Subject: Benchtop die sorter, 40 a year

Hello,

We sell sawn wafers as loose chips, and our operators still move good dice into waffle packs with tweezers. We need a semi-automatic benchtop die sorter. The operator chooses each die by eye under a microscope, and the machine takes it off the film and puts it in the next free pocket. We expect to take 40 machines a year and want a works cost below €7,000 each.

Wafers are up to 100 mm, on film hoops that seat in a 168 mm bore and are 4 to 6.5 mm high. They can be mounted up to 4 degrees askew. Dice weigh under 1 g, are sensitive to static, and must never be pressed from above with more than 15 g. They go into 50.8 mm square packs, 4 mm thick, four on the machine at once. Pocket centres lie 5 mm or more inside the pack's edge, and pockets have 0.3 mm of room around the die. The machine's own share of a cycle should stay under 6 seconds.

Our bench gives 950 mm of width and 800 mm of depth, with a shelf at 500 mm over the rear half. Two people must be able to carry the machine, so 40 kg at most. We have 110 to 240 V mains, air at 275 to 550 kPa and vacuum at 65 kPa below atmosphere.

We supply the microscope and its boom, 5 kg together. The boom needs four M6 threads on a 76 x 106 mm pattern, the front pair 300 to 350 mm behind the die being picked. When not in use, the microscope (84 mm collar) should stand on the machine, no higher than the shelf.

Operators rest their wrists on the front all day. One stop control must end all powered motion without relying on software, and must not drop the die.

Regards,
Production engineering

The designer's answer:

## What a die asks for

The loads are tiny; the positions are not. A die must be peeled off sticky film, carried, and put down with 0.3 mm of room. The real forces come from people: hands on the wheels, wrists on the deck, and 5 kg of microscope and boom hanging far forward.

## Who moves what

The operator already looks at every die, so the wafer moves by hand. A motorised stage would add two motors and drivers that still have to be steered by eye, a cost that the €7,000 aim speaks against. Filling pockets in order is dull and regular, so that part is powered.

Between pick and place I weigh a sliding arm against a swinging one. A slide needs 257 mm of travel, with a cable and hose that follow it. An arm of 200 mm reach covers the same distance by turning 80 degrees on one spindle. It has only two stations, so the packs move under it on an X-Y table inside the rear housing.

That table travels 105 mm in X and in Y. The place point then reaches to 4.0 mm from the outer edge of the packs. A shutter of 278 x 242 mm moves with the nest and keeps the cover's window shut, with 1.5 mm of overlap at the ends of Y.

## Moving the wafer by hand

The stage also travels 105 mm in X and in Y, on miniature ball guides, size 12 below and 9 above. A 2 mm pitch screw would need 52 turns to cross it. A 16-tooth, module 0.8 pinion on a round rack moves 40 mm a turn, so 2.6 turns do. With about 5 N of guide drag the wheel needs 5 N x 6.4 mm = 0.03 N m; 50 N at the rim of the 60 mm wheel gives 1.5 N m. A spring washer on each shaft holds the setting.

The ejector must reach in under the film from the left, so the wafer ring is held only at its front. Its stem slides in a riser to suit hoops of 4 to 6.5 mm. An inner ring turns 5 degrees each way to square the rows.

## Peeling the die off the film

A 12 mm air piston lifts a 0.7 mm carbide needle through a perforated cap, while vacuum holds the film down. At 275 kPa the piston gives 113 mm² x 0.275 MPa = 31 N. The return spring takes 17.5 N at full lift and the seal about 5 N, which leaves about 8.5 N at the needle. The needle is clamped by two set screws and changed from above with the cap off. Thumb screws shift the whole bar by up to 0.75 mm each way to bring the needle under the tip.

## Landing softly

An air cylinder on the arm would strike the die with its own force. Instead the arm rocks on two small ball bearings, balanced to leave 3 to 10 g at the tip, and a cam only holds it up. The arm follows the cam down, the tip stops on the die, and the cam runs on. The stroke is 16 mm at the tip. At 10 g the follower, 50 mm behind the pivot, carries 0.098 N x 200/50 = 0.39 N; on 2 mm of eccentricity that is 0.0008 N m, against 0.012 N m from the size 8 stepper.

## Swinging and indexing

A size 23 stepper drives the spindle 5:1 by belt, rated at 2 N m. I put the turning inertia at 0.002 kg m²; reaching 110 degrees/s in 0.1 s takes 0.04 N m. The spare torque helps the arm hold its place without an encoder. The spindle runs in two 6003 bearings. Its 10 mm bore is set by the head lead's 8 mm plug, which is threaded through it. A pin in a slot stops the swing 2 degrees past each end.

Tray X uses the same motor at 0.8 A: 0.55 N m x 0.8 / 6.37 mm = 69 N. Three kilograms at 3 m/s² need 9 N, plus drag. I keep the current down because a finger can reach the shutter. Tray Y has a size 17 motor and up to 33 N. Both run on hardened shafts with three ball bushings, two on one shaft and one on the other. An eighth step is 0.025 mm.

## Plate, shell and the microscope's support

The chassis is 6 mm aluminium plate, about 7 kg after its openings. The same plate in steel would weigh 20 kg and take the machine past 40. Steel of 3 mm would weigh 10 kg and be less than half as stiff.

An injection tool for a housing 820 mm wide can't be paid back at 40 a year. The shell is vacuum-formed from 6 mm ABS over one male tool, then routed. Three ribs under the wrist pad carry the operator's arms to the chassis.

The boom bolts to a cap plate on a cranked leg and a rear post. With 49 N hanging 247 mm ahead of the leg's screws, the post is pulled up by 49 x 247/217 = 56 N, which its M6 screws hold easily.

The other pieces follow the volume: plates are laser-cut with holes drilled in jigs, blocks are milled from bar, and round parts are turned. So most shapes stay flat, square or round, and the seats of the pack table's ball bushings are reamed in the set-up that cuts their mounting face. Guides, bearings, belts, motors, valves and the 24 V, 150 W supply are bought.

## Wires and hoses

The head lead and the tip's vacuum tube go down the hollow spindle, so they twist by 80 degrees and never drag. The stop switch has two contacts, each holding in one of two relays in series. They feed all four motors and the ejector valve; tip vacuum stays on. Four small plugs on the power board would be alike if each had just the two pins it needs. Swapped, they could leave the ejector live after a stop, or drop the die. So the board's seven plugs all differ in pitch or number of pins, and none fits another's socket. The chassis is left bare as the common earth, with drains from tip, pack table and wrist strap.

## Building and reaching it

The tray table and turret go on the chassis first, then the supply, then the shell over the pillars. The valves and all boards but the keypad's come up from below on three hatches, and drop out the same way for service. Cover, nest and microscope support follow, then stage, ejector, ring and pickup head. The microscope must be lifted off before the machine is tilted. Parked loose, it could be knocked over, so it stands in an aluminium ring on the cover, where a thumb screw holds its collar. The ring keeps 26 mm from the shutter's path, so that no finger is caught between them.

## Check against the brief

- **Wafer, hoop and skew:** met for wafer and hoop; 105 mm of travel, 168 mm seat, 2.5 mm of height setting. The ring's 5 degrees cover the 4 of skew, but not the 10 more that the pockets ask for below.
- **Packs and pockets:** met; four packs, reached to 4.0 mm from the edge, where 5 is enough.
- **Die up to 1 g:** met by the sum. A 0.5 mm tip bore would hold 0.196 mm² x 0.065 MPa = 1.3 g at rest. Less its weight, a 1 g die would be gripped with 0.3 g, but the swing's start drags it with 0.4 g. The tip's 0.8 mm bore holds 0.503 mm² x 0.065 MPa = 3.3 g, which leaves 2.3 g, so friction of 0.4/2.3 = 0.17 is enough, and rubber gives more. Whether a broad die twists on the tip is to be tested. Dice narrower than the 1.6 mm nose take a 0.5 mm tip, which comes in the box.
- **Load from above under 15 g:** set from 3 to 10 g, and the tip's suction presses its rim on with 3.3 g more, so 13.3 g at most at rest. The landing adds a blow: at the cam's full 360 degrees/s the tip comes down at about 30 mm/s. How far the cam must slow before the tip touches has to be worked out, then tested.
- **0.3 mm pocket room:** not met as drawn. The 80 degree swing lands squared dice 10 degrees askew, so hoops must be laid in 10 degrees anticlockwise; how rows are then trued has to be worked out. An arm error of 0.1 degree is already 0.35 mm; it and the hoop's angle are to be tested with a large die.
- **Cycle under 6 s:** two swings 1.5 s, four lifts 2.0 s, ejector 0.1 s, so 3.6 s before ramps and valve delays; to be tested.
- **Size:** met; 820 mm wide and 426 high with the microscope parked. It is about 695 deep, from the air regulator to the stage's Y rack, which comes 26 mm past the front edge at the end of its travel. The cap plate leaves 146 mm under the shelf for the boom.
- **Mass:** met by estimate, 32 kg.
- **Mains, air and vacuum:** met; the supply takes 110 to 240 V, the tip's grip is worked out at 65 kPa, the ejector is sized at the lowest air pressure, and its force on the customer's film is to be tested.
- **Boom:** threads met, the front pair 334 mm behind the die. The cranked leg carries the load about 130 mm to one side of its foot, which stands on the 6 mm cover, so the steadiness of the image is to be tested.
- **Stop:** met by the circuit for motion; whether the heaviest die stays on the tip is to be tested.
- **Static:** drains fitted; resistance to be tested.
- **Wrist rest:** the deck spans 184 mm between ribs; its give is to be tested.
- **Works cost:** not costed, so €7,000 isn't shown; parts and shop hours must be added up before release. The hand stage, formed shell, shared motor type and bought guides serve it.

Weak spots; I accept the first, and the rest stay open:

- The ring, held at one side, gives an estimated 0.08 mm per newton at its far rim, so hoops are laid in and clamped, not pressed.
- The shutter runs 1 mm above the cover, 1 mm below the ring and 0.5 mm below the corners of the block that turns the arm. It is unguarded and comes within 9 mm of leg and post, so hands stay off while it moves. A hinged guard must cover it, with a switch that opens both relays; its room around ring, arm, leg and parked microscope has to be worked out, and no finger may reach the shutter through the gap left for ring and arm.
- In the far corners of stage travel, outside any wafer, the ejector cap clears the ring by only 0.25 mm, less than its alignment range. The stage's stops must come in by 0.6 mm at each end. A hoop with a wall over 1 mm thick could still meet the cap there, so the buyer must be asked for its bore.
- Lost motor steps go unseen until the next homing. The controls must check the swing at its home sensor on each return, the lift at its own at the bottom of each stroke, and the tray between packs.
- The driver and processor boards have the same two-pin power plug, 100 mm apart. Swapped, they would leave the motors live after a stop and cut off the processor, which could drop the die. The driver board's plug must get a third pin.

The guard, the hoop angle, the closer stage stops and that third pin are not in the model below yet, and all of them hold up its release.

design.py (build123d, millimetres) builds the pieces and their assembly, and ends with product, the parts list, where each made piece names the folder of its shop programs. Its other words: bodies: what moves as one, the first standing still; joins: how the copies of a body hold; joints: a tree, each at 0 in the pose drawn; stops: copies that meet at the end of a range; couples: gears, screws, belts and cables; followers: pushed along until they touch; springs: their two ends; cables: drawn only; order: each copy with the way it comes from, and how far; show: about six seconds of the product at work; yearly: how many are made in a year; spec: the ratings, loads, sizes and flows of such a product; drives: what moves each axis; tools: tool points with their payload. Part 1 of 5:

FILE: design.py
"""Benchtop die sorter: a hand-moved wafer stage over a needle ejector, a swinging vacuum arm, and a tray table in the rear housing."""

import functools
from math import acos, asin, cos, degrees, pi, radians, sin, sqrt, tan

from build123d import *


def tand(angle):
    return tan(radians(angle))


def polar(radius, angle):
    return (radius * cos(radians(angle)), radius * sin(radians(angle)))


def circle_of(diameter, count, start=0):
    return [polar(diameter / 2, start + k * 360 / count) for k in range(count)]


def grid(us, vs):
    return [(u, v) for u in us for v in vs]


def both(half, middle=0):
    return (middle - half, middle + half)


def square(side):
    return grid(both(side / 2), both(side / 2))


def row(count, pitch, middle=0):
    return [middle + (k - (count - 1) / 2) * pitch for k in range(count)]


def shifted(points, by):
    return [(u + by[0], v + by[1]) for u, v in points]


# ISO metric coarse screws
PITCH = {2: 0.4, 2.5: 0.45, 3: 0.5, 4: 0.7, 5: 0.8, 6: 1}
CLEAR = {2: 2.4, 2.5: 2.9, 3: 3.4, 4: 4.5, 5: 5.5, 6: 6.6}
COUNTERBORE = {3: 6.5, 4: 8, 5: 10, 6: 11}
CAP_HEAD = {2: 3.8, 2.5: 4.5, 3: 5.5, 4: 7, 5: 8.5, 6: 10}
BUTTON_HEAD = {3: 5.7, 4: 7.6, 6: 10.5}
HEX_KEY = {2: 1.5, 2.5: 2, 3: 2.5, 4: 3, 5: 4, 6: 5}
LEAD_IN = 0.4

# Console shell
WIDTH, DEPTH, RIM_Z, SHELL_TOP, DRAFT = 820, 634, 8, 189, 4
ROOF_Z = SHELL_TOP - 0.4  # the top cover stands on pillars, just clear of the shell
SHEET, WALL = 6, 3.85
DECK_Z, DECK_SLOPE, FACE_Y = 65, 7, 271
POD_X, POD_Z, POD_SLOPE = 203, 93, 16.5
PLINTH_X, PLINTH_Y, PLINTH_Z = (-313, 31), 98, 99
WELL_AT, WELL_SLOPE, WELL, WELL_DRAFT = (309, 104, 112), 12, (116, 132), 25
HATCH_X, HATCH_Y, HATCH_R = both(370), (292, 600), 20
PAD, PAD_AT = (590, 77, 4), (-101, 50.5)
SHELL_BLOCK, SHELL_BLOCK_YS, SHELL_SCREW_X = (30, 16), (50, 310, 590), 393
DECK_RIBS, RIB_T, RIB_Y, RIB_SCREW_Y = row(3, 200, -83), 16, (16, 88), 62  # under the wrist pad
REAR_VENTS, REAR_VENT_D = grid(row(12, 12, -235), [160]), 4  # over the low-voltage boards

# Chassis and top cover
PLATE_T = 6
FLOOR = RIM_Z + PLATE_T
CHASSIS_X, CHASSIS_Y = both(402), (8, 626)
FEET = grid((-370, -83, 370), (30, 275, 590)) + grid(DECK_RIBS[::2], [30])  # under the shell's rim, the stage and each deck rib, so that leaning on the pad doesn't bend the chassis
FLOOR_VENTS = grid(row(6, 14, 290), [232])  # under the pod, 110 or more from any mains part; the floor under those is shut
# Openings in the chassis; their hatches drop out with the boards and the valve manifold on them
BOARD_BAY, VALVE_BAY, KEYPAD_BAY, BAY_LAP, BAY_T = ((-312, -158), (405, 600)), ((-372, -38), (147, 223)), ((248, 370), (65, 180)), 12, 4
COVER_X, COVER_Y, COVER_TOP = both(395), (272, 620), SHELL_TOP + PLATE_T
COVER_PILLARS, PILLAR_D, PILLAR_THREAD = grid(both(350), (324, 532)), 20, 14
TUBE_HOLE = (-383, 335)

# Panels; places on a panel are taken from its middle
PANEL_T = 1.5
PANEL_BOSS, PANEL_PILOT = (12, 8.5), 2.3
PANEL, PANEL_AT = (206, 75), (95, 142.5)
PANEL_SCREWS = grid(row(3, 98), both(32.5))
POWER_AT, THROTTLE_AT, LEAD_AT = (64.5, 24), (64.5, -16), (60, -32)
STOP_AT, SWITCH_HOLE, SWITCH_FLAT = (-366, 141), 16.2, 7.4
REAR_PANEL, REAR_AT = (220, 90), (230, 110)
REAR_SCREWS = grid(both(103), both(38))
INLET_AT, PEDAL_AT, STRAP_AT, VACUUM_AT, AIR_AT = (-65, 0), (-10, 0), (-10, -28), (25, 0), (70, 0)
FRONT_BOND, REAR_BOND = (15, 20), (-30, 28)  # earth studs
INLET_CUTOUT = (27.5, 31.5)  # IEC 60320 C14 with fuse drawer
HOSE_PLATE, HOSE_PLATE_AT = (45, 52, 3), (-363.5, 229)
HOSE_PLATE_SCREWS = [(-16, -20), (16, 20)]
ELBOWS_AT, TAP_AT, ELBOW_LEAN, ELBOW_LENGTH = [(-13, 5), (-6, 13)], (13, -7), 28, 34
BOX_SIDE, BOX_WALL, BOX_LENGTH, BOX_AT = 22, 2, 100, (192.5, 144)
BOX_BUTTONS = row(4, 22)

# Keypad
BEZEL, KEY, KEY_PITCH = (112, 126, 2), 14, 19.05
KEYS = grid(row(5, KEY_PITCH), row(4, KEY_PITCH, -21))
DISPLAY, DISPLAY_Y = (56, 16), 36
KEYPAD_STUDS = grid(both(51), both(45, -4))
KEYPAD_WINDOW = (both(47), (-58.5, 50))
KEY_BOARD_TOP = -WALL - 2.4

# Wafer stage; x and y are taken from the pick point
PICK, TRAVEL = (-83, 185), 105
BASE_X, BASE_Y, BASE_Z, BASE_T = (-160, 111), (-80, 74), 101, 16
BASE_TOP = BASE_Z + BASE_T
STAGE_PILLARS = [(-120, -67), (98, -64), (-144, 58), (98, 58)]
# Miniature ball guides: rail width, height, hole pitch, length; block width, length, top, gap; screw seat, tapped depth, holes
MGN12 = dict(w=12, h=8, pitch=25, length=220, block_w=27, block_l=45.4, top=13, gap=3, seat=3.5, tap=3.5, holes=grid(both(10), both(10)))
MGN9 = dict(w=9, h=6.5, pitch=20, length=144, block_w=20, block_l=40, top=10, gap=2, seat=3, tap=3, holes=grid(both(8), both(7.5)))
X_RAILS, X_RAIL_MIDDLE = both(47), -20
X_RAIL_SCREWS, Y_RAIL_SCREWS = [k * MGN12["pitch"] for k in (-4, -2, 2, 4)], [k * MGN9["pitch"] for k in (-3, -2, 2, 3)]
X_STOPS = grid(both(TRAVEL / 2 + MGN12["block_l"] / 2 + 2), [X_RAILS[1] - 10.5])
SADDLE_X, SADDLE_Y, SADDLE_T = both(60), (-105, 72), 9
SADDLE_Z = BASE_TOP + MGN12["top"]
TAB_X, TAB_Y, TAB_T = (59, 111), (-105, -70), 18
Y_RAILS, Y_RAIL_MIDDLE, CHANNEL_W = both(38), -8, 21
SLIDE_X, SLIDE_Y, SLIDE_T = both(58), (-105, 25), 12.5
SLIDE_Z = SADDLE_Z + SADDLE_T + 1
MODULE, TEETH, PRESSURE, BACKLASH = 0.8, 16, 20, 0.04  # 40 mm a turn; the teeth bear 1.5 N m against a stop
PINION_R, PINION_FACE, PINION_SHAFT, PINION_FLAT = MODULE * TEETH / 2, 6, 4.96, 2
RACK_D, RACK_LENGTH, RACK_MESH, RACK_GAPS, RACK_STUD, RACK_RELIEF = 6, 150, 79, 47, 12, (3, 1.6)
RACK_LINE = RACK_D / 2 - MODULE
RACK_OFFSET, RACK_DROP, RACK_NECK = PINION_R + RACK_LINE, 10.5, 4
WHEEL_D, WHEEL_H, WHEEL_BORE, DRAG_GAP = 60, 10, 8, 0.6
BUSH_D, BUSH_FLANGE, BUSH_SCREW_DROP = 15, (17, 1), 3.5  # the pinion passes through the bush's seat
BUSH_TOP = RACK_DROP + BUSH_FLANGE[1]
PINION_TOP = BUSH_TOP + DRAG_GAP + WHEEL_H - 3
X_WHEEL, X_BLOCK, X_BLOCK_SCREWS = (-143, -50), (both(11), (-14, 17), 28), grid(both(6), [11])
Y_WHEEL, Y_BLOCK, Y_BLOCK_SCREWS = (102, -87), ((-35, 9), (-16, 14), 18), grid([-26], both(7))
ANCHOR_Y, ANCHOR_SCREWS = (-4, 12), grid((0, 8), [4.5])
Y_RACK_Z = SADDLE_Z + TAB_T + Y_BLOCK[2] - RACK_DROP

# Wafer ring
STEM_Y, STEM_D, STEM_FLAT, STEM_DROP, STRETCH = -94, 12, 4, 39, 9.5
RISER, RISER_SCREWS = (28, 22, 31.5), grid(both(10), [4])
RISER_Z = SLIDE_Z + SLIDE_T
STEM_STOP_Z, STEM_LOCK_Z = 8, 21
GUIDE_PIN, HEIGHT_SCREW = (10, -6), (-10, -6)  # from the stem
STEM_FLAT_Z = (STEM_STOP_Z - RISER[2] - 2 - STRETCH, -5)
RING_BLOCK_X, RING_BLOCK_Y, RING_BLOCK_H = both(30), (-107, -77), 22
RING_BLOCK_Z = RISER_Z + RISER[2]
RING_D, RING_H, RING_Z, RING_BORE, RING_SEAT, RING_LEDGE = 180, 15, 198.5, 168, 174, 5
RING_SCREWS, RING_SCREW_SUNK = [polar((RING_D + RING_BORE) / 4 - 0.5, angle) for angle in both(7, -90) + both(12.5, -90)], 6.3
TURN, TURN_SCREW_Z = 5, 11
HOOP_SCREW_ANGLE, HOOP_SCREW_Z = 50, 9  # behind the ring's far wall
TURN_SLOT = (RING_D * sin(radians(TURN)) + 3.05, 3.2)

# Ejector
BAR_X, BAR_W, BAR_Z, BAR_T = (-150, 15), 34, 159, 14
EJECTOR_POST_X, EJECTOR_CLAMP_X = (-150, -122), -135
EJECTOR_POST_SCREWS, ALIGN_PINS = grid([-136], both(9)), grid([-141], both(10))
ALIGN_HOLE, CROSS_SCREW_Z, RETURN_PIN, RETURN_DROPS, RETURN_PLUNGER = 5.5, 3, (-127, -9), (13.5, 7), (18, 1.2)  # 0.75 each way in x and y
COLUMN_Z, COLUMN_D, COLUMN_H, NECK_D, NECK_H = BAR_Z + BAR_T, 28, 24, 14, 8
COLUMN_SCREWS = circle_of(22, 3)
PISTON_D, PISTON_Z, CYLINDER_H, NEEDLE_LIFT = 12, (5.5, 10.5), 18, 1.1
AIR_PORT_Z, VENT_Z, VACUUM_PORT_Z, VACUUM_DUCT_X = 3.6, 15, 20.6, -4.8
PISTON_GROOVE = (9.35, 2)  # the seal is squeezed 12% and drags about 5 N
ROD_D, ROD_TOP, ROD_GUIDE = 5, 35.2, (6.5, 12)
NEEDLE_D, NEEDLE_LENGTH, NEEDLE_SOCKET, NEEDLE_SCREW_Z = 0.7, 7, 5.2, 33.3
NEEDLE_RISE = 0.8  # over the cap; the needle is clamped at any height from 0.1 to 1.1
EJECTOR_SPRING = dict(wire=0.9, outer=10.5, active_coils=3, free_length=14.5, fitted_length=CYLINDER_H - PISTON_Z[1])  # 15 N at rest
CAP_D, CAP_H = 17, 13.8
CAP_SHIM = 0.2
FILM_Z = COLUMN_Z + COLUMN_H + CAP_SHIM + CAP_H
CAP_ROOM, CAP_GROOVE, CAP_SEAL_Z = (11, 12.5), (12.4, 1.3), 27.6
GUIDE_X, GUIDE_SCREWS = (-118, -40), grid((-108, -50), [-7])

# Turret and swing drive; x and y are taken from the spindle
REACH, PICK_ANGLE, SWING = 200, -52, 80
TURRET = (PICK[0] - polar(REACH, PICK_ANGLE)[0], PICK[1] - polar(REACH, PICK_ANGLE)[1])
FLANGE_D, TURRET_BLOCK, TURRET_Z, SPIGOT = 88, (52, 16), 198, (15, 9)
BLOCK_SCREW = (13, 7)  # in the turret block's front face
SWING_PLATE_X, SWING_PLATE_Y, SWING_PILLARS = (-128, 62), (-54, 47), grid((-116, 50), both(35))
HOUSING_D, HOUSING_Z, HOUSING_SCREWS = 54, BASE_Z + PLATE_T, circle_of(45, 4, 45)
HOUSING_H, HOUSING_BORE, SPINDLE_BORE, SPINDLE_COLLAR = SHELL_TOP - HOUSING_Z, 31, 10, TURRET_Z - HOUSING_Z
FLAG_FLAT = 7.5  # keys the home flag
SPINDLE_FLATS = [(7, SPINDLE_COLLAR + 1, SPINDLE_COLLAR + 10), (8, -13, -5), (FLAG_FLAT, -31, -21)]  # for the set screws and the flag: from the axis, from, to
BEARING_FLOAT, PRELOAD_H = 0.5, 1.5  # the lower bearing's outer ring floats on a wave washer
FLANGE_BORE, SWING_PIN_R, SWING_PIN_ANGLE, SWING_SLOT = 26, 14.5, 180 - SWING / 2, 5  # a 4 mm pin under the turret block runs in the flange's slot
OVERRUN = degrees((SWING_SLOT - 4) / 2 / SWING_PIN_R)
B6003, B683, B624 = (17, 22.8, 35, 10), (3, 4.3, 7, 3), (4, 6.9, 13, 5)  # bore, inner ring, outside, width
BEARING_FLANGE = (8.1, 0.8)  # F683ZZ
BELT_PITCH, BELT_W, BELT_T, SMALL_TEETH, LARGE_TEETH = 2, 6, 1, 20, 100  # GT2
SWING_CENTRES, LARGE_PULLEY_H = 75.7, 22  # for a 280 mm belt
MOTOR_SLIDE = (-2, 4)  # out to tension the belt, and in to pass it over the flanges
SWING_HOME, SWING_FLAG_R, FLAG_T = -120, 42, 1
SENSOR_HOLES = grid(both(9.5), [0])
# Stepper frames: side, length, hole spacing, pilot, shaft diameter and length
NEMA23 = dict(side=56.4, length=51, holes=47.14, pilot=38.1, shaft=6.35, out=21)
NEMA17 = dict(side=42.3, length=34, holes=31, pilot=22, shaft=5, out=24)
NEMA8 = dict(side=20, length=30, holes=16, pilot=15, shaft=4, out=15)
SHAFT_FLAT = 0.5

# Pickup arm; x runs from the pivot to the tip
PIVOT_Z = 227
YOKE_X, YOKE_HALF, YOKE_Z, YOKE_WALL, YOKE_TOP = (-60, 17), 14, (-13, -8), 5, 30
YOKE_SCREWS = [(12, -10), (-12, 10)]
ROCKER_X, ROCKER_HALF, SOCKET = (-25, 22), (6, 5), 10
ARM_D, ARM_END, HEAD_X = 5, 142, (134, 152)
SHANK_D, SHANK_WALL, SHANK_START, SHANK_BEND, TIP_NOSE = 1.6, 0.3, 141, 4, 1.5  # 1/16 inch pickup shank
SHANK_GLAND, SHANK_CHAMFER = (3.9, 2.2), 0.15  # an O-ring in the head seals the shank, and the arm tube's end keeps it in
DIP, DIE_TOP = 2, FILM_Z + 0.3  # with the arm so many degrees down, the tip stands square on a die, over the needle
TIP = Rot(0, -DIP, 0) * Pos(REACH, 0, DIE_TOP - PIVOT_Z)
SHANK_RUN, SHANK_LEG = TIP.position.X + TIP.position.Z * tand(DIP) - SHANK_START, -TIP.position.Z / cos(radians(DIP)) - TIP_NOSE
TAIL_D, TAIL_END, WEIGHT_X, FOLLOWER_X, DROP_STOP_X, LOAD_SPRING_X, ARM_BARB_X = 4, -142, -122, -50, -105, -10, 8
BOND_PLAY = 0.02  # for the retaining compound under the small bearings
PIVOT_GRIP = 0.02  # the rocker is reamed so much under its pin, whose grip alone holds it between the cheeks
STALK_X, STALK_H, STALK_EYE = -75, 30, (2.6, 16)
HEAD_PLUG = (8, 3, 10)  # diameter, and the tops of socket and plug over the stalk
CAM_D, CAM_W, CAM_THROW, CAM_POSE = 20, 5, 2, 78  # the cam stands so many degrees past the top of the stroke, which ends 1.5 under the film and the pockets' floors
CAM_TOUCH, CAM_OFFSET = (B624[2] + CAM_D) / 2, polar(CAM_THROW, CAM_POSE)
CAM_Z = sqrt(CAM_TOUCH ** 2 - CAM_OFFSET[1] ** 2) + CAM_OFFSET[0]
DROP = degrees(asin((CAM_Z + CAM_THROW - CAM_TOUCH) / (B624[3] / 2 - FOLLOWER_X)))
RISE = degrees(asin((CAM_Z - CAM_THROW - CAM_TOUCH) / (B624[3] / 2 + FOLLOWER_X)))
PROXIMITY_GAP, PROXIMITY_PITCH = 0.4, 0.5  # half of an M4 x 0.5 sensor's range
LOAD_SPRING = dict(wire=0.4, outer=3.8, active_coils=13, free_length=11, fitted_length=9.5)  # its screw sets the load on the die from 3 to 10 g, 5 as drawn
STOP_PLATE_SCREWS = grid([YOKE_X[0] + YOKE_WALL / 2], both(11.5))

# Tray table; x and y are taken from its column, with the table at its right end
TABLE = (67, 433)
Y_SHIFT = 20  # the middle of the Y travel lies so far back that the nest never meets the wafer ring
SHUTTER, SHUTTER_Z = (278, 242, 1.5), COVER_TOP + 1
TRAY_COLUMN_D, TRAY_COLUMN_SCREWS, TRAY_DOWELS = 25, grid([0], both(7)), grid(both(8), [0])
DOWEL_SLOT = (4, 3, PLATE_T)  # at each end of the column one dowel sets the place, and the other, in a slot along their line, only the angle
COLUMN_SHIM = 1  # chosen from 0.3 to 2, so that the shutter runs midway between cover and wafer ring
NEST_AT = (-39.5, -12)
CARRIAGE_DOWELS, NEST_DOWELS = shifted(TRAY_DOWELS, (0, Y_SHIFT)), shifted(TRAY_DOWELS, (-NEST_AT[0], -NEST_AT[1]))
PACK, PACK_GAP, NEST_RIB, NEST_RIB_RUN = 50.8, 1, (2.4, 3), (8, 33)  # a seat for each of four 50.8 mm waffle packs
SEAT, NEST_LIP, NEST_LIP_LENGTH, NEST_T, NEST_H = 2 * (PACK + PACK_GAP) + NEST_RIB[0], 5, 80, 10, 15  # the floor of a 0.5 mm pocket lies level with the film
FENCE, FENCE_SCREWS = (118, 7, 5), row(3, 52)
CLAMP_BAR, CLAMP_BAR_SCREWS, BAR_KNOB_Z = (89, 7), both(36), 11
PLUNGERS, PLUNGER_Z, PLUNGER_SEAT = both((PACK + NEST_RIB[0]) / 2), 12.5, 4.5  # two to a pack, which presses each ball in by 0.3 and each collar onto its wall
PLUNGER = dict(d=3, length=4, collar=(3.6, 0.6), ball=2.4, stroke=0.7)  # press-in ball plunger
# Round guides: shaft, half spacing; ball bushing outside, length, clip span, groove width and root, half spacing; block; end bar
X_GUIDE = dict(shaft=12, half=70, d=21, length=30, span=20.4, groove=1.3, root=20, pair=25, block=(38, 32), screw=4, screw_at=14.5, bar=(12, 170, 34), axis=22, feet=45)
Y_GUIDE = dict(shaft=8, half=28, d=15, length=24, span=15.3, groove=1.1, root=14.3, pair=17, block=(30, 24), screw=3, screw_at=11.5, bar=(10, 76, 26), axis=16, feet=17.5)
BUMPER = 4
X_PLATE_Z = FLOOR + X_GUIDE["axis"] + X_GUIDE["block"][1] / 2
X_PLATE_X, X_PLATE_Y = (-58, 45), (-133, 148)
Y_PLATE_Z = X_PLATE_Z + PLATE_T + Y_GUIDE["axis"] + Y_GUIDE["block"][1] / 2
Y_PLATE = (both(45), (-26, 34))
TRAY_CENTRES = 230  # for a 500 mm belt
X_MOTOR, Y_MOTOR, MOTOR_SPACER = (88, -113), (0, 123), 31
X_IDLER, Y_IDLER = (X_MOTOR[0] - TRAY_CENTRES, X_MOTOR[1]), (0, Y_MOTOR[1] - TRAY_CENTRES)
IDLER_BLOCK, IDLER_SLOTS = (16, 42, 9), both(15)
BELT_Z = IDLER_BLOCK[2] + 1.5
CLAMP, CLAMP_SCREWS, JAW_T, JAW_GAP, JAW_HEEL, JAW_SCREW_Z = (16, 10), both(4.5), 5, BELT_T - 0.2, (15.5, 17), 12.5
FLAG_SCREWS, FLAG_Z, FLAG_REACH = both(4), 10, 22

# Optics support
LEG_Y, LEG_T, LEG_X = 420, 25, -211
LEG = [(-25, 0), (25, 0), (25, 50), (91, 104), (195, 104), (195, 144), (79, 144), (79, 153), (70, 153), (-25, 74)]
LEG_FOOT_SCREWS, LEG_TOP_SCREWS = both(14), both(38)
CAP_PLATE, CAP_PLATE_X, CAP_PLATE_Z = (116, 245, 15), -74, 339
MOUNT_SCREWS = grid(both(38), (99, 205))
POST, POST_AT, POST_FOOT_SCREWS, POST_TOP_SCREWS = (50, 30), (-79, 650), grid(both(15), [0]), grid([0], both(7))
TONGUE_NOTCH = (both(POST[0] / 2 + 6, POST_AT[0]), both(10, DEPTH), (RIM_Z - 1, FLOOR + 1))  # in the shell's rim, where the chassis passes to the post

# Stereo microscope, parked
SCOPE_AT, SCOPE_TURN, COLLAR_D, COLLAR_TOP, EYE_TILT = (282, 350), -7, 84, 52, 45  # 84 mm focus-mount collar
PARK_RING, PARK_KNOB_Z, PARK_SCREWS = (100, COLLAR_D + 0.6, 38), 32, circle_of(92.3, 3, 90)  # 26 mm clear of the shutter's path, so that no finger is caught
DRUM_D, DRUM_H, DRUM_AT, TUBE_AT = 67, 45, (37, -23, 120), (-9, 11)

# Electrics and air
BOARD_T, BOARD_LIFT, BOARD_MARGIN = 1.6, 15, 5
BOARD_TOP = RIM_Z + BOARD_LIFT + BOARD_T
DRIVER_BOARD, DRIVER_AT = (140, 76), (-235, 455)
DRIVER_PLUGS = dict(power=(-48, 29), logic=(0, 29), swing=(-45, -30), lift=(-15, -30), tray_x=(15, -30), tray_y=(45, -30))
PROCESSOR_BOARD, PROCESSOR_AT = (120, 76), (-235, 555)
PROCESSOR_PLUGS = dict(power=(-38, 29), drivers=(0, -29), keypad=(10, 29), valves=(51, 0), buttons=(-36, -30), stop=(36, -30))
VALVE_BOARD, VALVE_AT = (130, 64), (-110, 185)
VALVE_PLUGS = dict(power=(44, -23), logic=(8, -23), rail=(-32, -25), cap=(-58, 14), tip=(-58, 4), blow=(-58, -6), eject=(-58, -16), vacuum=(-45, 25), swing=(-28, 25), lift=(-11, 25), tray_x=(6, 25), tray_y=(23, 25), pedal=(40, 25))
POWER_BOARD, POWER_BOARD_AT = (110, 80), (309, 122)
POWER_PLUGS = dict(supply=(-38, 31), valves=(-20, 32), processor=(-6, 32), stop=(12, 32), motors=(36, 31), ejector=(22, -32), sense=(36, -32))
KEY_BOARD, KEY_PLUG = (both(56), (-61, 58)), (0, 51)
SUPPLY, SUPPLY_AT, SUPPLY_SCREWS = (97, 159, 30), (270, 440), grid([0], both(39))
SUPPLY_TERMINALS = row(7, 9.5)  # +V, +V, -V, -V, earth, N, L
EARTH_POINTS = grid([335], row(5, 13, 578)) + grid([-345], row(3, 13, 433))  # inlet, supply, front panel, rear panel, wrist strap; tip, top cover, tray table
DRAIN_LUG_T = 0.5
MANIFOLD, MANIFOLD_AT, MANIFOLD_SCREWS, MANIFOLD_GRIP = (88, 30, 28), (-315, 181), grid(both(37), [-8]), 21
VALVES = dict(zip(("cap", "tip", "blow", "eject"), row(4, 16)))
VALVE_SCREWS, VALVE_PORT, GALLERY_Z, EXHAUST_Z, OUTLET_Z, FITTING_H = both(11.5), 5, 20, 18, 9, 16


def lean(z):
    return (z - RIM_Z) * tand(DRAFT)


def face_y(z):
    return FACE_Y - (SHELL_TOP - z) * tand(DRAFT)


def deck_z(y):
    return DECK_Z + y * tand(DECK_SLOPE)


def pod_z(y):
    return POD_Z + y * tand(POD_SLOPE)


def on_deck(x, y):
    return Location((x, y, deck_z(y)), (DECK_SLOPE, 0, 0))


def on_housing(x, z):
    return Location((x, face_y(z), z), (90 - DRAFT, 0, 0))


def on_rear(x, z):
    return Pos(x, DEPTH - lean(z), z) * Rot(0, 0, 180) * Rot(90 - DRAFT, 0, 0)


def cam_for(dip):
    """The cam's turn that lets the arm down by so many degrees."""
    between = CAM_Z - (B624[3] / 2 - FOLLOWER_X) * sin(radians(dip))
    return degrees(acos((between ** 2 + CAM_THROW ** 2 - CAM_TOUCH ** 2) / (2 * between * CAM_THROW))) - CAM_POSE


def pulley_r(teeth):
    """Radius under the belt, whose middle runs on the pitch circle."""
    return teeth * BELT_PITCH / (2 * pi) - BELT_T / 2


def free_run(guide):
    """From the middle of a round guide to its end bars."""
    return TRAVEL / 2 + guide["pair"] + guide["length"] / 2 + BUMPER


KEYPAD = Location(WELL_AT, (WELL_SLOPE, 0, 0))
FRONT, STOP, HOSES = on_housing(*PANEL_AT), on_housing(*STOP_AT), on_deck(*HOSE_PLATE_AT)
REAR = on_rear(*REAR_AT)
BELT_BACK = pulley_r(SMALL_TEETH) + BELT_T
X_BARS = both(free_run(X_GUIDE) + X_GUIDE["bar"][0] / 2, -TRAVEL / 2)
Y_BARS = both(free_run(Y_GUIDE) + Y_GUIDE["bar"][0] / 2)
X_BUSHINGS = [*grid(both(X_GUIDE["pair"]), [-X_GUIDE["half"]]), (0, X_GUIDE["half"])]
Y_BUSHINGS = [*grid([Y_GUIDE["half"]], both(Y_GUIDE["pair"])), (-Y_GUIDE["half"], 0)]
X_BUSHING_SCREWS = [(x, y + v) for x, y in X_BUSHINGS for v in both(X_GUIDE["screw_at"])]
Y_BUSHING_SCREWS = [(x + u, y) for x, y in Y_BUSHINGS for u in both(Y_GUIDE["screw_at"])]
X_BAR_SCREWS, Y_BAR_SCREWS = grid(X_BARS, both(X_GUIDE["feet"])), grid(both(Y_GUIDE["feet"]), Y_BARS)
X_IDLER_SCREWS, Y_IDLER_SCREWS = shifted(grid([0], IDLER_SLOTS), X_IDLER), shifted(grid(IDLER_SLOTS, [0]), Y_IDLER)
X_CLAMP_SCREWS = grid(CLAMP_SCREWS, [X_MOTOR[1] - BELT_BACK - CLAMP[1] / 2])
Y_CLAMP_SCREWS = grid([BELT_BACK + CLAMP[1] / 2], CLAMP_SCREWS)
X_SENSOR = Pos(FLAG_REACH, X_GUIDE["half"] + (X_GUIDE["block"][0] + FLAG_T) / 2) * Rot(0, 0, 90)
Y_SENSOR = Pos(-Y_GUIDE["half"] - (Y_GUIDE["block"][0] + FLAG_T) / 2, TRAVEL / 2 + FLAG_REACH)
SWING_SENSOR = Rot(0, 0, SWING_HOME) * Pos(SWING_FLAG_R, 0)


# ---------------------------------------------------------------- features

CUT = Mode.SUBTRACT
UP, DOWN = (Align.CENTER, Align.CENTER, Align.MIN), (Align.CENTER, Align.CENTER, Align.MAX)
WAYS = {"+Z": Rot(0, 0, 0), "-Z": Rot(180, 0, 0), "+X": Rot(0, 90, 0), "-X": Rot(0, -90, 0), "+Y": Rot(-90, 0, 0), "-Y": Rot(90, 0, 0)}
MIDDLE = [(0, 0)]


def on(way, level, points=MIDDLE, frame=Location()):
    """Places on the face that looks that way, with z out of the face; points give the two other coordinates."""
    k = "XYZ".index(way[1])
    return [frame * Pos(*point[:k], level, *point[k:]) * WAYS[way] for point in points]


def radial(radius, z, angles, way="+X", frame=Location()):
    return [frame * Rot(0, 0, angle) * Pos(radius, 0, z) * WAYS[way] for angle in angles]


def block(xs, ys, zs, corner=0, mode=Mode.ADD, frame=Location()):
    """A rectangle, with round corners if given, extruded from one height to the other."""
    with BuildSketch(Plane(frame).offset(zs[0]), mode=Mode.PRIVATE) as outline:
        with Locations((sum(xs) / 2, sum(ys) / 2)):
            Rectangle(xs[1] - xs[0], ys[1] - ys[0])
        if corner:
            fillet(outline.vertices(), corner)
    extrude(outline.sketch, zs[1] - zs[0], mode=mode)


def slab(width, depth, height, corner=0, z=0, mode=Mode.ADD):
    block(both(width / 2), both(depth / 2), (z, z + height), corner, mode)


def turned(*profile, frame=Location(), mode=Mode.ADD):
    """A closed profile of (diameter, z), revolved about the frame's z."""
    with BuildSketch(Plane(frame * Rot(90, 0, 0)), mode=Mode.PRIVATE) as half:
        Polygon(*[(d / 2, z) for d, z in profile], align=None)
    revolve(half.sketch, Axis(frame.position, Plane(frame).z_dir), mode=mode)


def sleeve(outside, bore, z0, z1, edge=0, frame=Location()):
    """A bar or tube with its outer edges chamfered."""
    rim = [(outside - 2 * edge, z0), (outside, z0 + edge), (outside, z1 - edge), (outside - 2 * edge, z1)] if edge else [(outside, z0), (outside, z1)]
    turned((bore, z0), *rim, (bore, z1), frame=frame)


def hexagon(flats, z0, z1, mode=Mode.ADD):
    with BuildSketch(Plane.XY.offset(z0), mode=Mode.PRIVATE) as outline:
        RegularPolygon(flats / 2, 6, major_radius=False)
    extrude(outline.sketch, z1 - z0, mode=mode)


def bosses(places, diameter, height):
    with Locations(*places):
        Cylinder(diameter / 2, height, align=UP)


def drilled(places, diameter, depth):
    with Locations(*places):
        Cylinder(diameter / 2, depth, align=DOWN, mode=CUT)


def coned(places, diameter, mouth):
    with Locations(*places):
        Cone(diameter / 2, mouth / 2, (mouth - diameter) / 2, align=DOWN, mode=CUT)


def reamed(places, diameter, depth):
    """An H7 seat with a lead-in."""
    drilled(places, diameter, depth)
    coned(places, diameter, diameter + 2 * LEAD_IN)


def tapped(places, size, depth, blind=True):
    drilled(places, size, depth)
    if blind:
        drilled(places, size - PITCH[size], depth + 2 * PITCH[size])


def counterbored(places, size, depth, sunk):
    drilled(places, CLEAR[size], depth)
    drilled(places, COUNTERBORE[size], sunk)


def countersunk(places, size, depth):
    drilled(places, CLEAR[size], depth)
    coned(places, CLEAR[size], 2.24 * size)


def nearest(part, *points):
    return [min(part.edges(), key=lambda edge: edge.distance_to(point)) for point in points]


# ---------------------------------------------------------------- console


@functools.cache
def console(inset):
    """The console as a solid, with every face but the underside set in by so much."""
    low, half, mid = -20, WIDTH / 2, 100
    knee = face_y(deck_z(face_y(PLINTH_Z)))
    with BuildPart(mode=Mode.PRIVATE) as pod:
        with BuildSketch(Plane.YZ):
            Polygon((-10, low), (300, low), (300, pod_z(300)), (-10, pod_z(-10)), align=None)
            offset(amount=-inset, kind=Kind.INTERSECTION)
        extrude(amount=WIDTH)
        split(bisect_by=Plane((POD_X, 0, RIM_Z), z_dir=(1, 0, -tand(DRAFT))).offset(inset))
    with BuildPart(mode=Mode.PRIVATE) as plinth:
        with BuildSketch(Plane.XY.offset(PLINTH_Z - inset)):
            with Locations((sum(PLINTH_X) / 2, PLINTH_Y + 100)):
                Rectangle(PLINTH_X[1] - PLINTH_X[0] - 2 * inset * tand(40), 200 - 2 * inset * tand(40))
        extrude(amount=-50)
        draft(plinth.faces().filter_by(Axis.Z, reverse=True), Plane.XY.offset(PLINTH_Z - inset), 10)
        fillet(plinth.edges().group_by(Axis.Z)[-1] + plinth.edges().group_by(Axis.Z)[1], 7 - inset)
    with BuildPart(mode=Mode.PRIVATE) as well:
        with BuildSketch(Plane.XY.offset(-inset)):
            Rectangle(*(side + 2 * inset * tand(45 - WELL_DRAFT / 2) for side in WELL))
        extrude(amount=30)
        draft(well.faces().filter_by(Axis.Z, reverse=True), Plane.XY.offset(-inset), -WELL_DRAFT)
        fillet(well.edges().group_by(Axis.Z)[1], 5 + inset)
        fillet(well.edges().group_by(Axis.Z)[0], 3 + inset)
    with BuildPart(mode=Mode.PRIVATE) as p:
        with BuildSketch(Plane.YZ):
            Polygon((-10, low), (DEPTH - lean(low), low), (DEPTH - lean(ROOF_Z), ROOF_Z), (face_y(ROOF_Z), ROOF_Z), (knee, deck_z(knee)), (-10, deck_z(-10)), align=None)
            offset(amount=-inset, kind=Kind.INTERSECTION)
        extrude(amount=WIDTH, both=True)
        add(pod.part)
        for x, way in ((0, (0, 1)), (-half, (1, 0)), (half, (-1, 0))):
            split(bisect_by=Plane((x, 0, RIM_Z), z_dir=(*way, -tand(DRAFT))).offset(inset))
        fillet(nearest(p, (POD_X + 8, mid, pod_z(mid))), 12 - inset)  # the pod's shoulder
        fillet(nearest(p, (POD_X + 8, face_y(140), 140)), 8 + inset)  # pod into housing
        add(plinth.part)
        fillet(nearest(p, (0, PLINTH_Y - 4, deck_z(PLINTH_Y - 4))), 5 + inset)  # plinth into deck
        fillet(nearest(p, (mid, knee, deck_z(knee))), 4 + inset)  # deck into housing and pod
        fillet(nearest(p, (0, 4, DECK_Z), (0, FACE_Y, SHELL_TOP), (0, DEPTH - 12, SHELL_TOP)), 9 - inset)
        fillet(nearest(p, (-half, mid, deck_z(mid)), (half, mid, pod_z(mid))), 8 - inset)
        add(well.part.moved(KEYPAD), mode=CUT)
        rim_y = WELL_AT[1] + WELL[1] / 2 + 2
        fillet(nearest(p, (WELL_AT[0], rim_y, pod_z(rim_y))), 6.5 - inset)
        split(bisect_by=Plane.XY.offset(RIM_Z - 2 * inset))
    return p.part


def shell_holes():
    """The shell's round holes, as places on its outside and a diameter."""
    return [
        (on("+Z", PLINTH_Z, shifted(STAGE_PILLARS, PICK)), PILLAR_D + 1),
        (on("+Z", ROOF_Z, [TUBE_HOLE]), 11),
        (on("+Z", 0, PANEL_SCREWS, FRONT) + on("+Z", 0, REAR_SCREWS, REAR) + on("+Z", 0, HOSE_PLATE_SCREWS, HOSES), PANEL_PILOT),
        (on("+Z", 0, [POWER_AT], FRONT) + on("+Z", 0, [PEDAL_AT, VACUUM_AT, AIR_AT], REAR), 24),
        (on("+Z", 0, [THROTTLE_AT], FRONT) + on("+Z", 0, [STRAP_AT], REAR), 20),
        ([on_rear(*vent) for vent in REAR_VENTS], REAR_VENT_D),
        (on("+Z", 0, [LEAD_AT], FRONT), 9),
        (on("+Z", 0, [FRONT_BOND], FRONT) + on("+Z", 0, [REAR_BOND], REAR), 14),
        ([STOP], 16.5),
        (on("+Z", 0, [INLET_AT], REAR), 46),
        ([HOSES], 38),
        (on("+Z", 0, KEYPAD_STUDS, KEYPAD), CLEAR[3]),
    ]


def make_shell():
    with BuildPart() as p:
        add(console(0))
        add(console(WALL), mode=CUT)
        block(HATCH_X, HATCH_Y, (SHELL_TOP - 6, SHELL_TOP + 1), HATCH_R, CUT)
        block(*KEYPAD_WINDOW, (-6, 1), 4, CUT, KEYPAD)
        block(*TONGUE_NOTCH, mode=CUT)
        for places, diameter in shell_holes():
            drilled([place * Pos(0, 0, 1) for place in places], diameter, WALL + 2.5)
    return p.part


def make_shell_block():
    """Bonded inside the skirt; it carries an insert."""
    reach = WIDTH / 2 - lean(FLOOR) - WALL / cos(radians(DRAFT)) - SHELL_SCREW_X
    length, height = SHELL_BLOCK
    with BuildPart() as p:
        with BuildSketch(Plane.XZ):
            Polygon((-10, 0), (reach, 0), (reach - height * tand(DRAFT), height), (-10, height), align=None)
        extrude(amount=length / 2, both=True)
        drilled(on("-Z", 0), 5, height)
    return p.part


def make_deck_rib():
    """Bonded under the deck and screwed to the chassis over a foot, it carries the operator's arms."""
    with BuildPart() as p:
        with BuildSketch(Plane.YZ):
            Polygon(*grid(RIB_Y, [0]), *[(y, deck_z(y) - WALL / cos(radians(DECK_SLOPE)) - FLOOR) for y in RIB_Y[::-1]], align=None)
        extrude(amount=RIB_T / 2, both=True)
        drilled(on("-Z", 0, [(0, RIB_SCREW_Y)]), 5, 10)
    return p.part


def make_panel_boss():
    """Bonded behind a panel screw, to lengthen its thread and cover its point."""
    with BuildPart() as p:
        sleeve(PANEL_BOSS[0], PANEL_PILOT, 0, PANEL_BOSS[1])
    return p.part


def board_holes(size, at=(0, 0)):
    return grid(both(size[0] / 2 - BOARD_MARGIN, at[0]), both(size[1] / 2 - BOARD_MARGIN, at[1]))


def bay_screws(bay):
    return grid(*[(low - BAY_LAP / 2, high + BAY_LAP / 2) for low, high in bay])


BAYS = (BOARD_BAY, VALVE_BAY, KEYPAD_BAY)
STANDOFFS = board_holes(DRIVER_BOARD, DRIVER_AT) + board_holes(PROCESSOR_BOARD, PROCESSOR_AT) + board_holes(VALVE_BOARD, VALVE_AT) + board_holes(POWER_BOARD, POWER_BOARD_AT)
SHORT_PILLARS = shifted(STAGE_PILLARS, PICK) + shifted(SWING_PILLARS, TURRET)
SHELL_SCREWS, RIB_SCREWS = grid(both(SHELL_SCREW_X), SHELL_BLOCK_YS), grid(DECK_RIBS, [RIB_SCREW_Y])


def make_chassis():
    table = Pos(*TABLE)
    with BuildPart() as p:
        block(CHASSIS_X, CHASSIS_Y, (0, PLATE_T), 12)
        block(both(POST[0] / 2 + 4, POST_AT[0]), (CHASSIS_Y[1] - 20, POST_AT[1] + POST[1] / 2 + 2), (0, PLATE_T), 4)
        for x, y in FLOOR_VENTS:
            block(both(3.5, x), both(15, y), (0, PLATE_T), 3, CUT)
        drilled(on("+Z", PLATE_T, COVER_PILLARS + SHORT_PILLARS + shifted(POST_FOOT_SCREWS, POST_AT)), CLEAR[6], PLATE_T)
        drilled(on("+Z", PLATE_T, SHELL_SCREWS + RIB_SCREWS), CLEAR[4], PLATE_T)
        drilled(on("+Z", PLATE_T, shifted(SUPPLY_SCREWS, SUPPLY_AT)), CLEAR[3], PLATE_T)
        tapped(on("+Z", PLATE_T, FEET), 6, PLATE_T, False)
        tapped(on("+Z", PLATE_T, X_BAR_SCREWS + X_IDLER_SCREWS + shifted(square(NEMA23["holes"]), X_MOTOR), table), 4, PLATE_T, False)
        tapped(on("+Z", PLATE_T, EARTH_POINTS), 4, PLATE_T, False)
        tapped(on("+Z", PLATE_T, SENSOR_HOLES, table * X_SENSOR), 3, PLATE_T, False)
        for bay in BAYS:
            block(*bay, (0, PLATE_T), 6, CUT)
            tapped(on("+Z", PLATE_T, bay_screws(bay)), 4, PLATE_T, False)
    return p.part


def hatch(bay, standoffs, manifold_screws=()):
    with BuildPart() as p:
        block(*[(low - BAY_LAP, high + BAY_LAP) for low, high in bay], (0, BAY_T), 6)
        drilled(on("+Z", BAY_T, bay_screws(bay)), CLEAR[4], BAY_T)
        tapped(on("+Z", BAY_T, standoffs), 3, BAY_T, False)
        if manifold_screws:
            tapped(on("+Z", BAY_T, manifold_screws), 4, BAY_T, False)
    return p.part


def make_board_hatch():
    return hatch(BOARD_BAY, STANDOFFS[:8])


def make_valve_hatch():
    return hatch(VALVE_BAY, STANDOFFS[8:12], shifted(MANIFOLD_SCREWS, MANIFOLD_AT))


def make_keypad_hatch():
    return hatch(KEYPAD_BAY, STANDOFFS[12:])


def pillar(length):
    with BuildPart() as p:
        sleeve(PILLAR_D, 0, 0, length, 0.5)
        tapped(on("+Z", length) + on("-Z", 0), 6, PILLAR_THREAD)
    return p.part


def make_cover_pillar():
    return pillar(SHELL_TOP - FLOOR)


def make_short_pillar():
    return pillar(BASE_Z - FLOOR)


def make_top_cover():
    window = (TRAVEL + TRAY_COLUMN_D) / 2 + 2
    with BuildPart() as p:
        block(COVER_X, COVER_Y, (0, PLATE_T), 5)
        block(both(window, TABLE[0] - TRAVEL / 2), both(window, TABLE[1] + Y_SHIFT), (0, PLATE_T), 12, CUT)  # under the shutter
        drilled(on("+Z", PLATE_T, [TURRET]), FLANGE_D + 1, PLATE_T)
        drilled(on("+Z", PLATE_T, [TUBE_HOLE]), 8, PLATE_T)
        drilled(on("+Z", PLATE_T, shifted(PARK_SCREWS, SCOPE_AT)), CLEAR[4], PLATE_T)
        drilled(on("+Z", PLATE_T, COVER_PILLARS + shifted(grid(LEG_FOOT_SCREWS, [LEG_T / 2]), (LEG_X, LEG_Y))), CLEAR[6], PLATE_T)
        tapped(on("+Z", PLATE_T, [(LEG_X, LEG_Y + LEG_T / 2)]), 4, PLATE_T, False)  # earth point, under the leg's foot
    return p.part


def make_wrist_pad():
    with BuildPart() as p:
        slab(*PAD, corner=10)
    return p.part


def make_front_panel():
    with BuildPart() as p:
        slab(*PANEL, PANEL_T, 3)
        for points, diameter in ((PANEL_SCREWS, 3.2), ([POWER_AT], SWITCH_HOLE), ([THROTTLE_AT], 10.2), ([LEAD_AT], 5.6), ([FRONT_BOND], 4)):
            drilled(on("+Z", PANEL_T, points), diameter, PANEL_T)
        block(both(4), (-9, -SWITCH_FLAT - 0.1), (0, PANEL_T), frame=Pos(*POWER_AT))  # a flat keeps the switch from turning
    return p.part


def make_rear_panel():
    with BuildPart() as p:
        slab(*REAR_PANEL, PANEL_T, 3)
        block(both(INLET_CUTOUT[0] / 2, INLET_AT[0]), both(INLET_CUTOUT[1] / 2, INLET_AT[1]), (0, PANEL_T), 1, CUT)
        for points, diameter in ((REAR_SCREWS, 3.2), ([PEDAL_AT, STRAP_AT], 8.2), ([VACUUM_AT, AIR_AT], 10.2), ([REAR_BOND], 4)):
            drilled(on("+Z", PANEL_T, points), diameter, PANEL_T)
    return p.part


def make_hose_plate():
    thick = HOSE_PLATE[2]
    with BuildPart() as p:
        slab(*HOSE_PLATE, corner=2)
        drilled(on("+Z", thick, HOSE_PLATE_SCREWS), 3.2, thick)
        tapped(on("+Z", thick, [*ELBOWS_AT, TAP_AT]), 5, thick, False)
    return p.part


def make_keypad_bezel():
    thick = BEZEL[2]
    with BuildPart() as p:
        with BuildSketch():
            RectangleRounded(*BEZEL[:2], 4)
            with Locations(*KEYS):
                RectangleRounded(KEY + 0.8, KEY + 0.8, 1.4, mode=CUT)
            with Locations((0, DISPLAY_Y)):
                RectangleRounded(*DISPLAY, 1, mode=CUT)
        extrude(amount=thick)
        drilled(on("+Z", thick, KEYPAD_STUDS), 3, thick)
    return p.part


def make_display_filter():
    with BuildPart() as p:
        slab(DISPLAY[0] + 10, DISPLAY[1] + 8, 1.5, 2)
    return p.part


def make_button_box():
    inside = BOX_SIDE - 2 * BOX_WALL
    with BuildPart() as p:
        with BuildSketch(Plane.XZ):
            Rectangle(BOX_SIDE, BOX_SIDE)
            Rectangle(inside, inside, mode=CUT)
        extrude(amount=BOX_LENGTH / 2, both=True)
        drilled(on("+Z", BOX_SIDE / 2, grid([0], BOX_BUTTONS)), 10, BOX_WALL)
    return p.part


def box_cap(lead_hole):
    inside = BOX_SIDE - 2 * BOX_WALL - 0.1
    with BuildPart() as p:
        slab(BOX_SIDE, BOX_SIDE, 2, z=-2)
        slab(inside, inside, 5, 2)
        if lead_hole:
            drilled(on("+Z", 5), lead_hole, 7)
    return p.part


def make_box_front_cap():
    return box_cap(0)


def make_box_rear_cap():
    return box_cap(3.2)


# ---------------------------------------------------------------- optics support


def make_optics_post():
    height = CAP_PLATE_Z - FLOOR
    with BuildPart() as p:
        slab(*POST, height)
        tapped(on("-Z", 0, POST_FOOT_SCREWS) + on("+Z", height, POST_TOP_SCREWS), 6, 14)
    return p.part


def make_angled_leg():
    with BuildPart() as p:
        with BuildSketch(Plane.XZ) as outline:
            Polygon(*LEG, align=None)
            fillet([v for v in outline.vertices() if (round(v.X), round(v.Y)) in (LEG[2], LEG[3], LEG[9])], 8.5)
        extrude(amount=LEG_T / 2, both=True)
        tapped(on("-Z", 0, grid(LEG_FOOT_SCREWS, [0])), 6, 14)
        tapped(on("+Z", CAP_PLATE_Z - COVER_TOP, shifted(grid(LEG_TOP_SCREWS, [0]), (CAP_PLATE_X - LEG_X, 0))), 6, 14)
    return p.part


def make_cap_plate():
    width, depth, thick = CAP_PLATE
    with BuildPart() as p:
        block(both(width / 2), (0, depth), (0, thick), 2)
        counterbored(on("+Z", thick, grid(LEG_TOP_SCREWS, [LEG_T / 2])), 6, thick, 6)
        drilled(on("+Z", thick, shifted(POST_TOP_SCREWS, (POST_AT[0] - CAP_PLATE_X, POST_AT[1] - LEG_Y))), CLEAR[6], thick)
        tapped(on("+Z", thick, MOUNT_SCREWS), 6, thick, False)
        tapped(on("-Y", 0, [(0, thick - 4)]), 3, 6)
    return p.part


def make_park_ring():
    """Stands on the cover around the parked microscope's collar, which a thumb screw holds."""
    outside, bore, height = PARK_RING
    with BuildPart() as p:
        sleeve(outside, bore, 0, height, 1)
        coned(on("+Z", height), bore, bore + 2)
        tapped(on("-Z", 0, PARK_SCREWS), 4, 8)
        tapped(radial(outside / 2, PARK_KNOB_Z, [-90]), 4, 10, False)
    return p.part


# ---------------------------------------------------------------- wafer stage


def make_stage_base():
    with BuildPart() as p:
        block(BASE_X, BASE_Y, (0, BASE_T), 3)
        counterbored(on("+Z", BASE_T, STAGE_PILLARS), 6, BASE_T, 7)
        tapped(on("+Z", BASE_T, shifted(grid(X_RAIL_SCREWS, X_RAILS), (X_RAIL_MIDDLE, 0))), 3, 8)
        reamed(on("+Z", BASE_T, X_STOPS), 4, 8)
        counterbored(on("-Z", 0, shifted(X_BLOCK_SCREWS, X_WHEEL) + EJECTOR_POST_SCREWS), 4, BASE_T, 8)
    return p.part


X_BLOCK_HOLES = [(x, y + rail) for rail in X_RAILS for x, y in MGN12["holes"]]
Y_BLOCK_HOLES = [(x + rail, y + Y_RAIL_MIDDLE) for rail in Y_RAILS for y, x in MGN9["holes"]]


def make_saddle():
    """The lower slide. Its four lugs stop the upper slide's ball blocks."""
    stops = both((TRAVEL + MGN9["block_l"]) / 2, Y_RAIL_MIDDLE)
    with BuildPart() as p:
        block(SADDLE_X, SADDLE_Y, (0, SADDLE_T))
        block(TAB_X, TAB_Y, (0, SADDLE_T))
        fillet(nearest(p, (SADDLE_X[1], TAB_Y[1], SADDLE_T / 2)), 6)
        block(TAB_X, TAB_Y, (SADDLE_T, TAB_T))
        for x, ys in grid(Y_RAILS, ((SADDLE_Y[0], stops[0]), (stops[1], SADDLE_Y[1]))):
            block(both(CHANNEL_W / 2 - 1, x), ys, (SADDLE_T, SADDLE_T + MGN9["top"] - 1))
        counterbored(on("+Z", SADDLE_T, X_BLOCK_HOLES), 3, SADDLE_T, 4)
        tapped(on("+Z", SADDLE_T, shifted(grid(Y_RAILS, Y_RAIL_SCREWS), (0, Y_RAIL_MIDDLE))), 3, SADDLE_T, False)
        counterbored(on("-Z", 0, shifted(Y_BLOCK_SCREWS, Y_WHEEL)), 4, TAB_T, 10)
        tapped(on("-X", SADDLE_X[0], [(X_WHEEL[1] - RACK_OFFSET, SADDLE_T / 2)]), 4, 10)
    return p.part


def make_upper_slide():
    with BuildPart() as p:
        block(SLIDE_X, SLIDE_Y, (0, SLIDE_T))
        for x in Y_RAILS:
            block(both(CHANNEL_W / 2, x), SLIDE_Y, (0, MGN9["top"] - 1), mode=CUT)
        countersunk(on("+Z", SLIDE_T, Y_BLOCK_HOLES), 3, SLIDE_T)
        drilled(on("+Z", SLIDE_T, [(0, STEM_Y)]), STEM_D + 0.5, SLIDE_T)
        counterbored(on("-Z", 0, shifted(RISER_SCREWS, (0, STEM_Y))), 3, SLIDE_T, SLIDE_T - 6)
        tapped(on("+X", SLIDE_X[1], ANCHOR_SCREWS), 3, SLIDE_X[1] - Y_RAILS[1] - CHANNEL_W / 2, False)
    return p.part


def drive_block(size, screws, rack_way, rack_face, screw_way, screw_face):
    """The rack is screwed home through the empty block; the pinion then drops into mesh from above, in its bush."""
    xs, ys, height = size
    with BuildPart() as p:
        block(xs, ys, (0, height), 1)
        reamed(on("+Z", height), BUSH_D, height)
        drilled(on(rack_way, rack_face, [(-RACK_OFFSET, height - RACK_DROP)]), RACK_D + 0.2, 50)
        tapped(on("-Z", 0, screws), 4, 10)
        tapped(on(screw_way, screw_face, [(0, height - BUSH_SCREW_DROP)]), 3, abs(screw_face), False)
    return p.part


def make_x_drive_block():
    return drive_block(X_BLOCK, X_BLOCK_SCREWS, "+X", X_BLOCK[0][1], "-X", X_BLOCK[0][0])


def make_y_drive_block():
    return drive_block(Y_BLOCK, Y_BLOCK_SCREWS, "+Y", Y_BLOCK[1][1], "+Y", Y_BLOCK[1][1])


def make_pinion_bush():
    seat, foot = BUSH_D - 0.03, PINION_FACE / 2
    with BuildPart() as p:
        turned((0, foot), (seat - 0.8, foot), (seat, foot + 0.4), (seat, RACK_DROP), (BUSH_FLANGE[0], RACK_DROP), (BUSH_FLANGE[0], BUSH_TOP), (0, BUSH_TOP))
        reamed(on("-Z", foot), 5, BUSH_TOP)
    return p.part

def make_pinion():
    base, tip, root = PINION_R * cos(radians(PRESSURE)), PINION_R + MODULE, PINION_R - 1.25 * MODULE
    top = PINION_TOP

    def half_tooth(radius):
        roll = acos(base / radius)
        return degrees((pi * MODULE / 2 - BACKLASH) / (2 * PINION_R) + tand(PRESSURE) - radians(PRESSURE) - tan(roll) + roll)

    with BuildPart() as p:
        with BuildSketch():
            with BuildLine():
                for k in range(TEETH):
                    at, step = k * 360 / TEETH, 360 / TEETH
                    for side in (-1, 1):
                        Line(polar(root, at + side * half_tooth(base)), polar(base, at + side * half_tooth(base)))
                        ThreePointArc(*[polar(r, at + side * half_tooth(r)) for r in (base, PINION_R, tip)])
                    ThreePointArc(polar(tip, at - half_tooth(tip)), polar(tip, at), polar(tip, at + half_tooth(tip)))
                    ThreePointArc(polar(root, at + half_tooth(base)), polar(root, at + step / 2), polar(root, at + step - half_tooth(base)))
            make_face()
        extrude(amount=PINION_FACE / 2, both=True)
        turned((0, 0), (PINION_SHAFT, 0), (PINION_SHAFT, top - 0.3), (PINION_SHAFT - 0.6, top), (0, top))
        block((PINION_FLAT, 3), both(3), (top - 5, top), mode=CUT)  # flat for the set screw
    return p.part


def make_rack():
    """A bright rod whose teeth face the pinion."""
    flank, root = tand(PRESSURE), RACK_LINE - 1.25 * MODULE
    gap = (pi * MODULE / 2 + BACKLASH) / 2
    with BuildPart() as p:
        turned((0, -RACK_STUD), (3, -RACK_STUD), (4, 0.5 - RACK_STUD), (4, -RACK_RELIEF[1]), (RACK_RELIEF[0], -RACK_RELIEF[1]), (RACK_RELIEF[0], 0), (RACK_D, 0), (RACK_D, RACK_LENGTH - 0.5), (RACK_D - 1, RACK_LENGTH), (0, RACK_LENGTH))
        with BuildSketch(Plane.XZ):
            with Locations(*grid([0], row(RACK_GAPS, pi * MODULE, RACK_MESH))):
                narrow, wide = gap - 1.25 * MODULE * flank, gap + 1.5 * MODULE * flank
                Polygon((root, -narrow), (RACK_LINE + 1.5 * MODULE, -wide), (RACK_LINE + 1.5 * MODULE, wide), (root, narrow), align=None)
        extrude(amount=RACK_D, both=True, mode=CUT)
    return p.part


def make_handwheel():
    with BuildPart() as p:
        turned((0, 0), (9, 0), (9, 1.5), (14, 1.5), (14, WHEEL_H - 3), (WHEEL_D - 1.2, WHEEL_H - 3), (WHEEL_D, WHEEL_H - 2.4), (WHEEL_D, WHEEL_H - 0.6), (WHEEL_D - 1.2, WHEEL_H), (0, WHEEL_H))
        reamed(on("-Z", 0), 5, WHEEL_BORE)
        tapped(radial(7, 4.2, [0]), 3, 7, False)
    return p.part


def make_rack_anchor():
    rack_x, rack_z = Y_WHEEL[0] - RACK_OFFSET - SLIDE_X[1], Y_RACK_Z - SLIDE_Z
    with BuildPart() as p:
        with BuildSketch(Plane.XZ.offset(-ANCHOR_Y[1])):
            Polygon((0, 0), (10, 0), (10, 9), (rack_x + 7, 9), (rack_x + 7, 21), (12, 21), (12, 15), (0, 15), align=None)
        extrude(amount=ANCHOR_Y[1] - ANCHOR_Y[0])
        drilled(on("+X", 10, ANCHOR_SCREWS), CLEAR[3], 10)
        tapped(on("-Y", ANCHOR_Y[0], [(rack_x, rack_z)]), 4, 10)
    return p.part


def make_riser():
    with BuildPart() as p:
        slab(*RISER, corner=1)
        reamed(on("+Z", RISER[2]), STEM_D, RISER[2])
        reamed(on("+Z", RISER[2], [GUIDE_PIN]), 4.03, 22)
        tapped(on("-Y", -RISER[1] / 2, grid([0], (STEM_STOP_Z, STEM_LOCK_Z))), 4, RISER[1] / 2, False)
        tapped(on("-Z", 0, RISER_SCREWS), 3, 8)
    return p.part


def make_ring_stem():
    """Slides in the riser to set the film plane. The lock bears on its flat, whose lower end meets the stop screw."""
    run, seat = STEM_D - 0.04, STEM_D + 0.05
    with BuildPart() as p:
        turned((0, -STEM_DROP), (run - 1, -STEM_DROP), (run, 0.5 - STEM_DROP), (run, 0), (seat, 0.5), (seat, 8.5), (seat - 1, 9), (0, 9))
        block(both(STEM_D), (-STEM_D, -STEM_FLAT), STEM_FLAT_Z, mode=CUT)
    return p.part


def make_ring_block():
    """A guide pin beside the stem keeps it from swinging. It rests on its height screw, so the film plane is kept from wafer to wafer."""
    ledge = RING_Z - RING_BLOCK_Z
    with BuildPart() as p:
        block(RING_BLOCK_X, RING_BLOCK_Y, (0, RING_BLOCK_H), 1)
        drilled(on("+Z", RING_BLOCK_H), RING_D, RING_BLOCK_H - ledge)
        reamed(on("-Z", 0, [(0, STEM_Y)]), STEM_D, 10)
        reamed(on("-Z", 0, [GUIDE_PIN], Pos(0, STEM_Y)), 4, 9)
        drilled(on("+Z", RING_BLOCK_H, [HEIGHT_SCREW], Pos(0, STEM_Y)), CLEAR[4], 10)
        tapped(on("+Z", RING_BLOCK_H, [HEIGHT_SCREW], Pos(0, STEM_Y)), 4, RING_BLOCK_H, False)
        counterbored(on("-Z", 0, RING_SCREWS), 3, ledge, RING_SCREW_SUNK)
    return p.part


def make_wafer_ring():
    with BuildPart() as p:
        turned((RING_BORE, 0), (RING_D - 1, 0), (RING_D, 0.5), (RING_D, RING_H - 0.5), (RING_D - 1, RING_H), (RING_SEAT + 0.8, RING_H), (RING_SEAT, RING_H - 0.4), (RING_SEAT, RING_LEDGE), (RING_BORE, RING_LEDGE))
        for angle, z in ((0, TURN_SCREW_Z), (HOOP_SCREW_ANGLE, HOOP_SCREW_Z)):
            with BuildSketch(Plane.YZ.rotated((0, 0, angle)).offset(RING_BORE / 2)):
                with Locations((0, z)):
                    SlotOverall(*TURN_SLOT)
            extrude(amount=10, mode=CUT)
        tapped(on("-Z", 0, RING_SCREWS), 3, RING_LEDGE - 0.4)
    return p.part


def make_turn_ring():
    """Takes the film hoop on its ledge, where a thumb screw clamps it against the far wall, and turns in the wafer ring to square the rows."""
    outside, height = RING_SEAT - 0.15, RING_H - RING_LEDGE
    with BuildPart() as p:
        turned((RING_BORE - 2, 0), (outside - 0.8, 0), (outside, 0.4), (outside, height - 0.4), (outside - 0.8, height), (RING_BORE + 0.8, height), (RING_BORE, height - 0.4), (RING_BORE, 1), (RING_BORE - 2, 1))
        tapped(radial(outside / 2, TURN_SCREW_Z - RING_LEDGE, [0]) + radial(outside / 2, HOOP_SCREW_Z - RING_LEDGE, [HOOP_SCREW_ANGLE]), 3, 4, False)
    return p.part
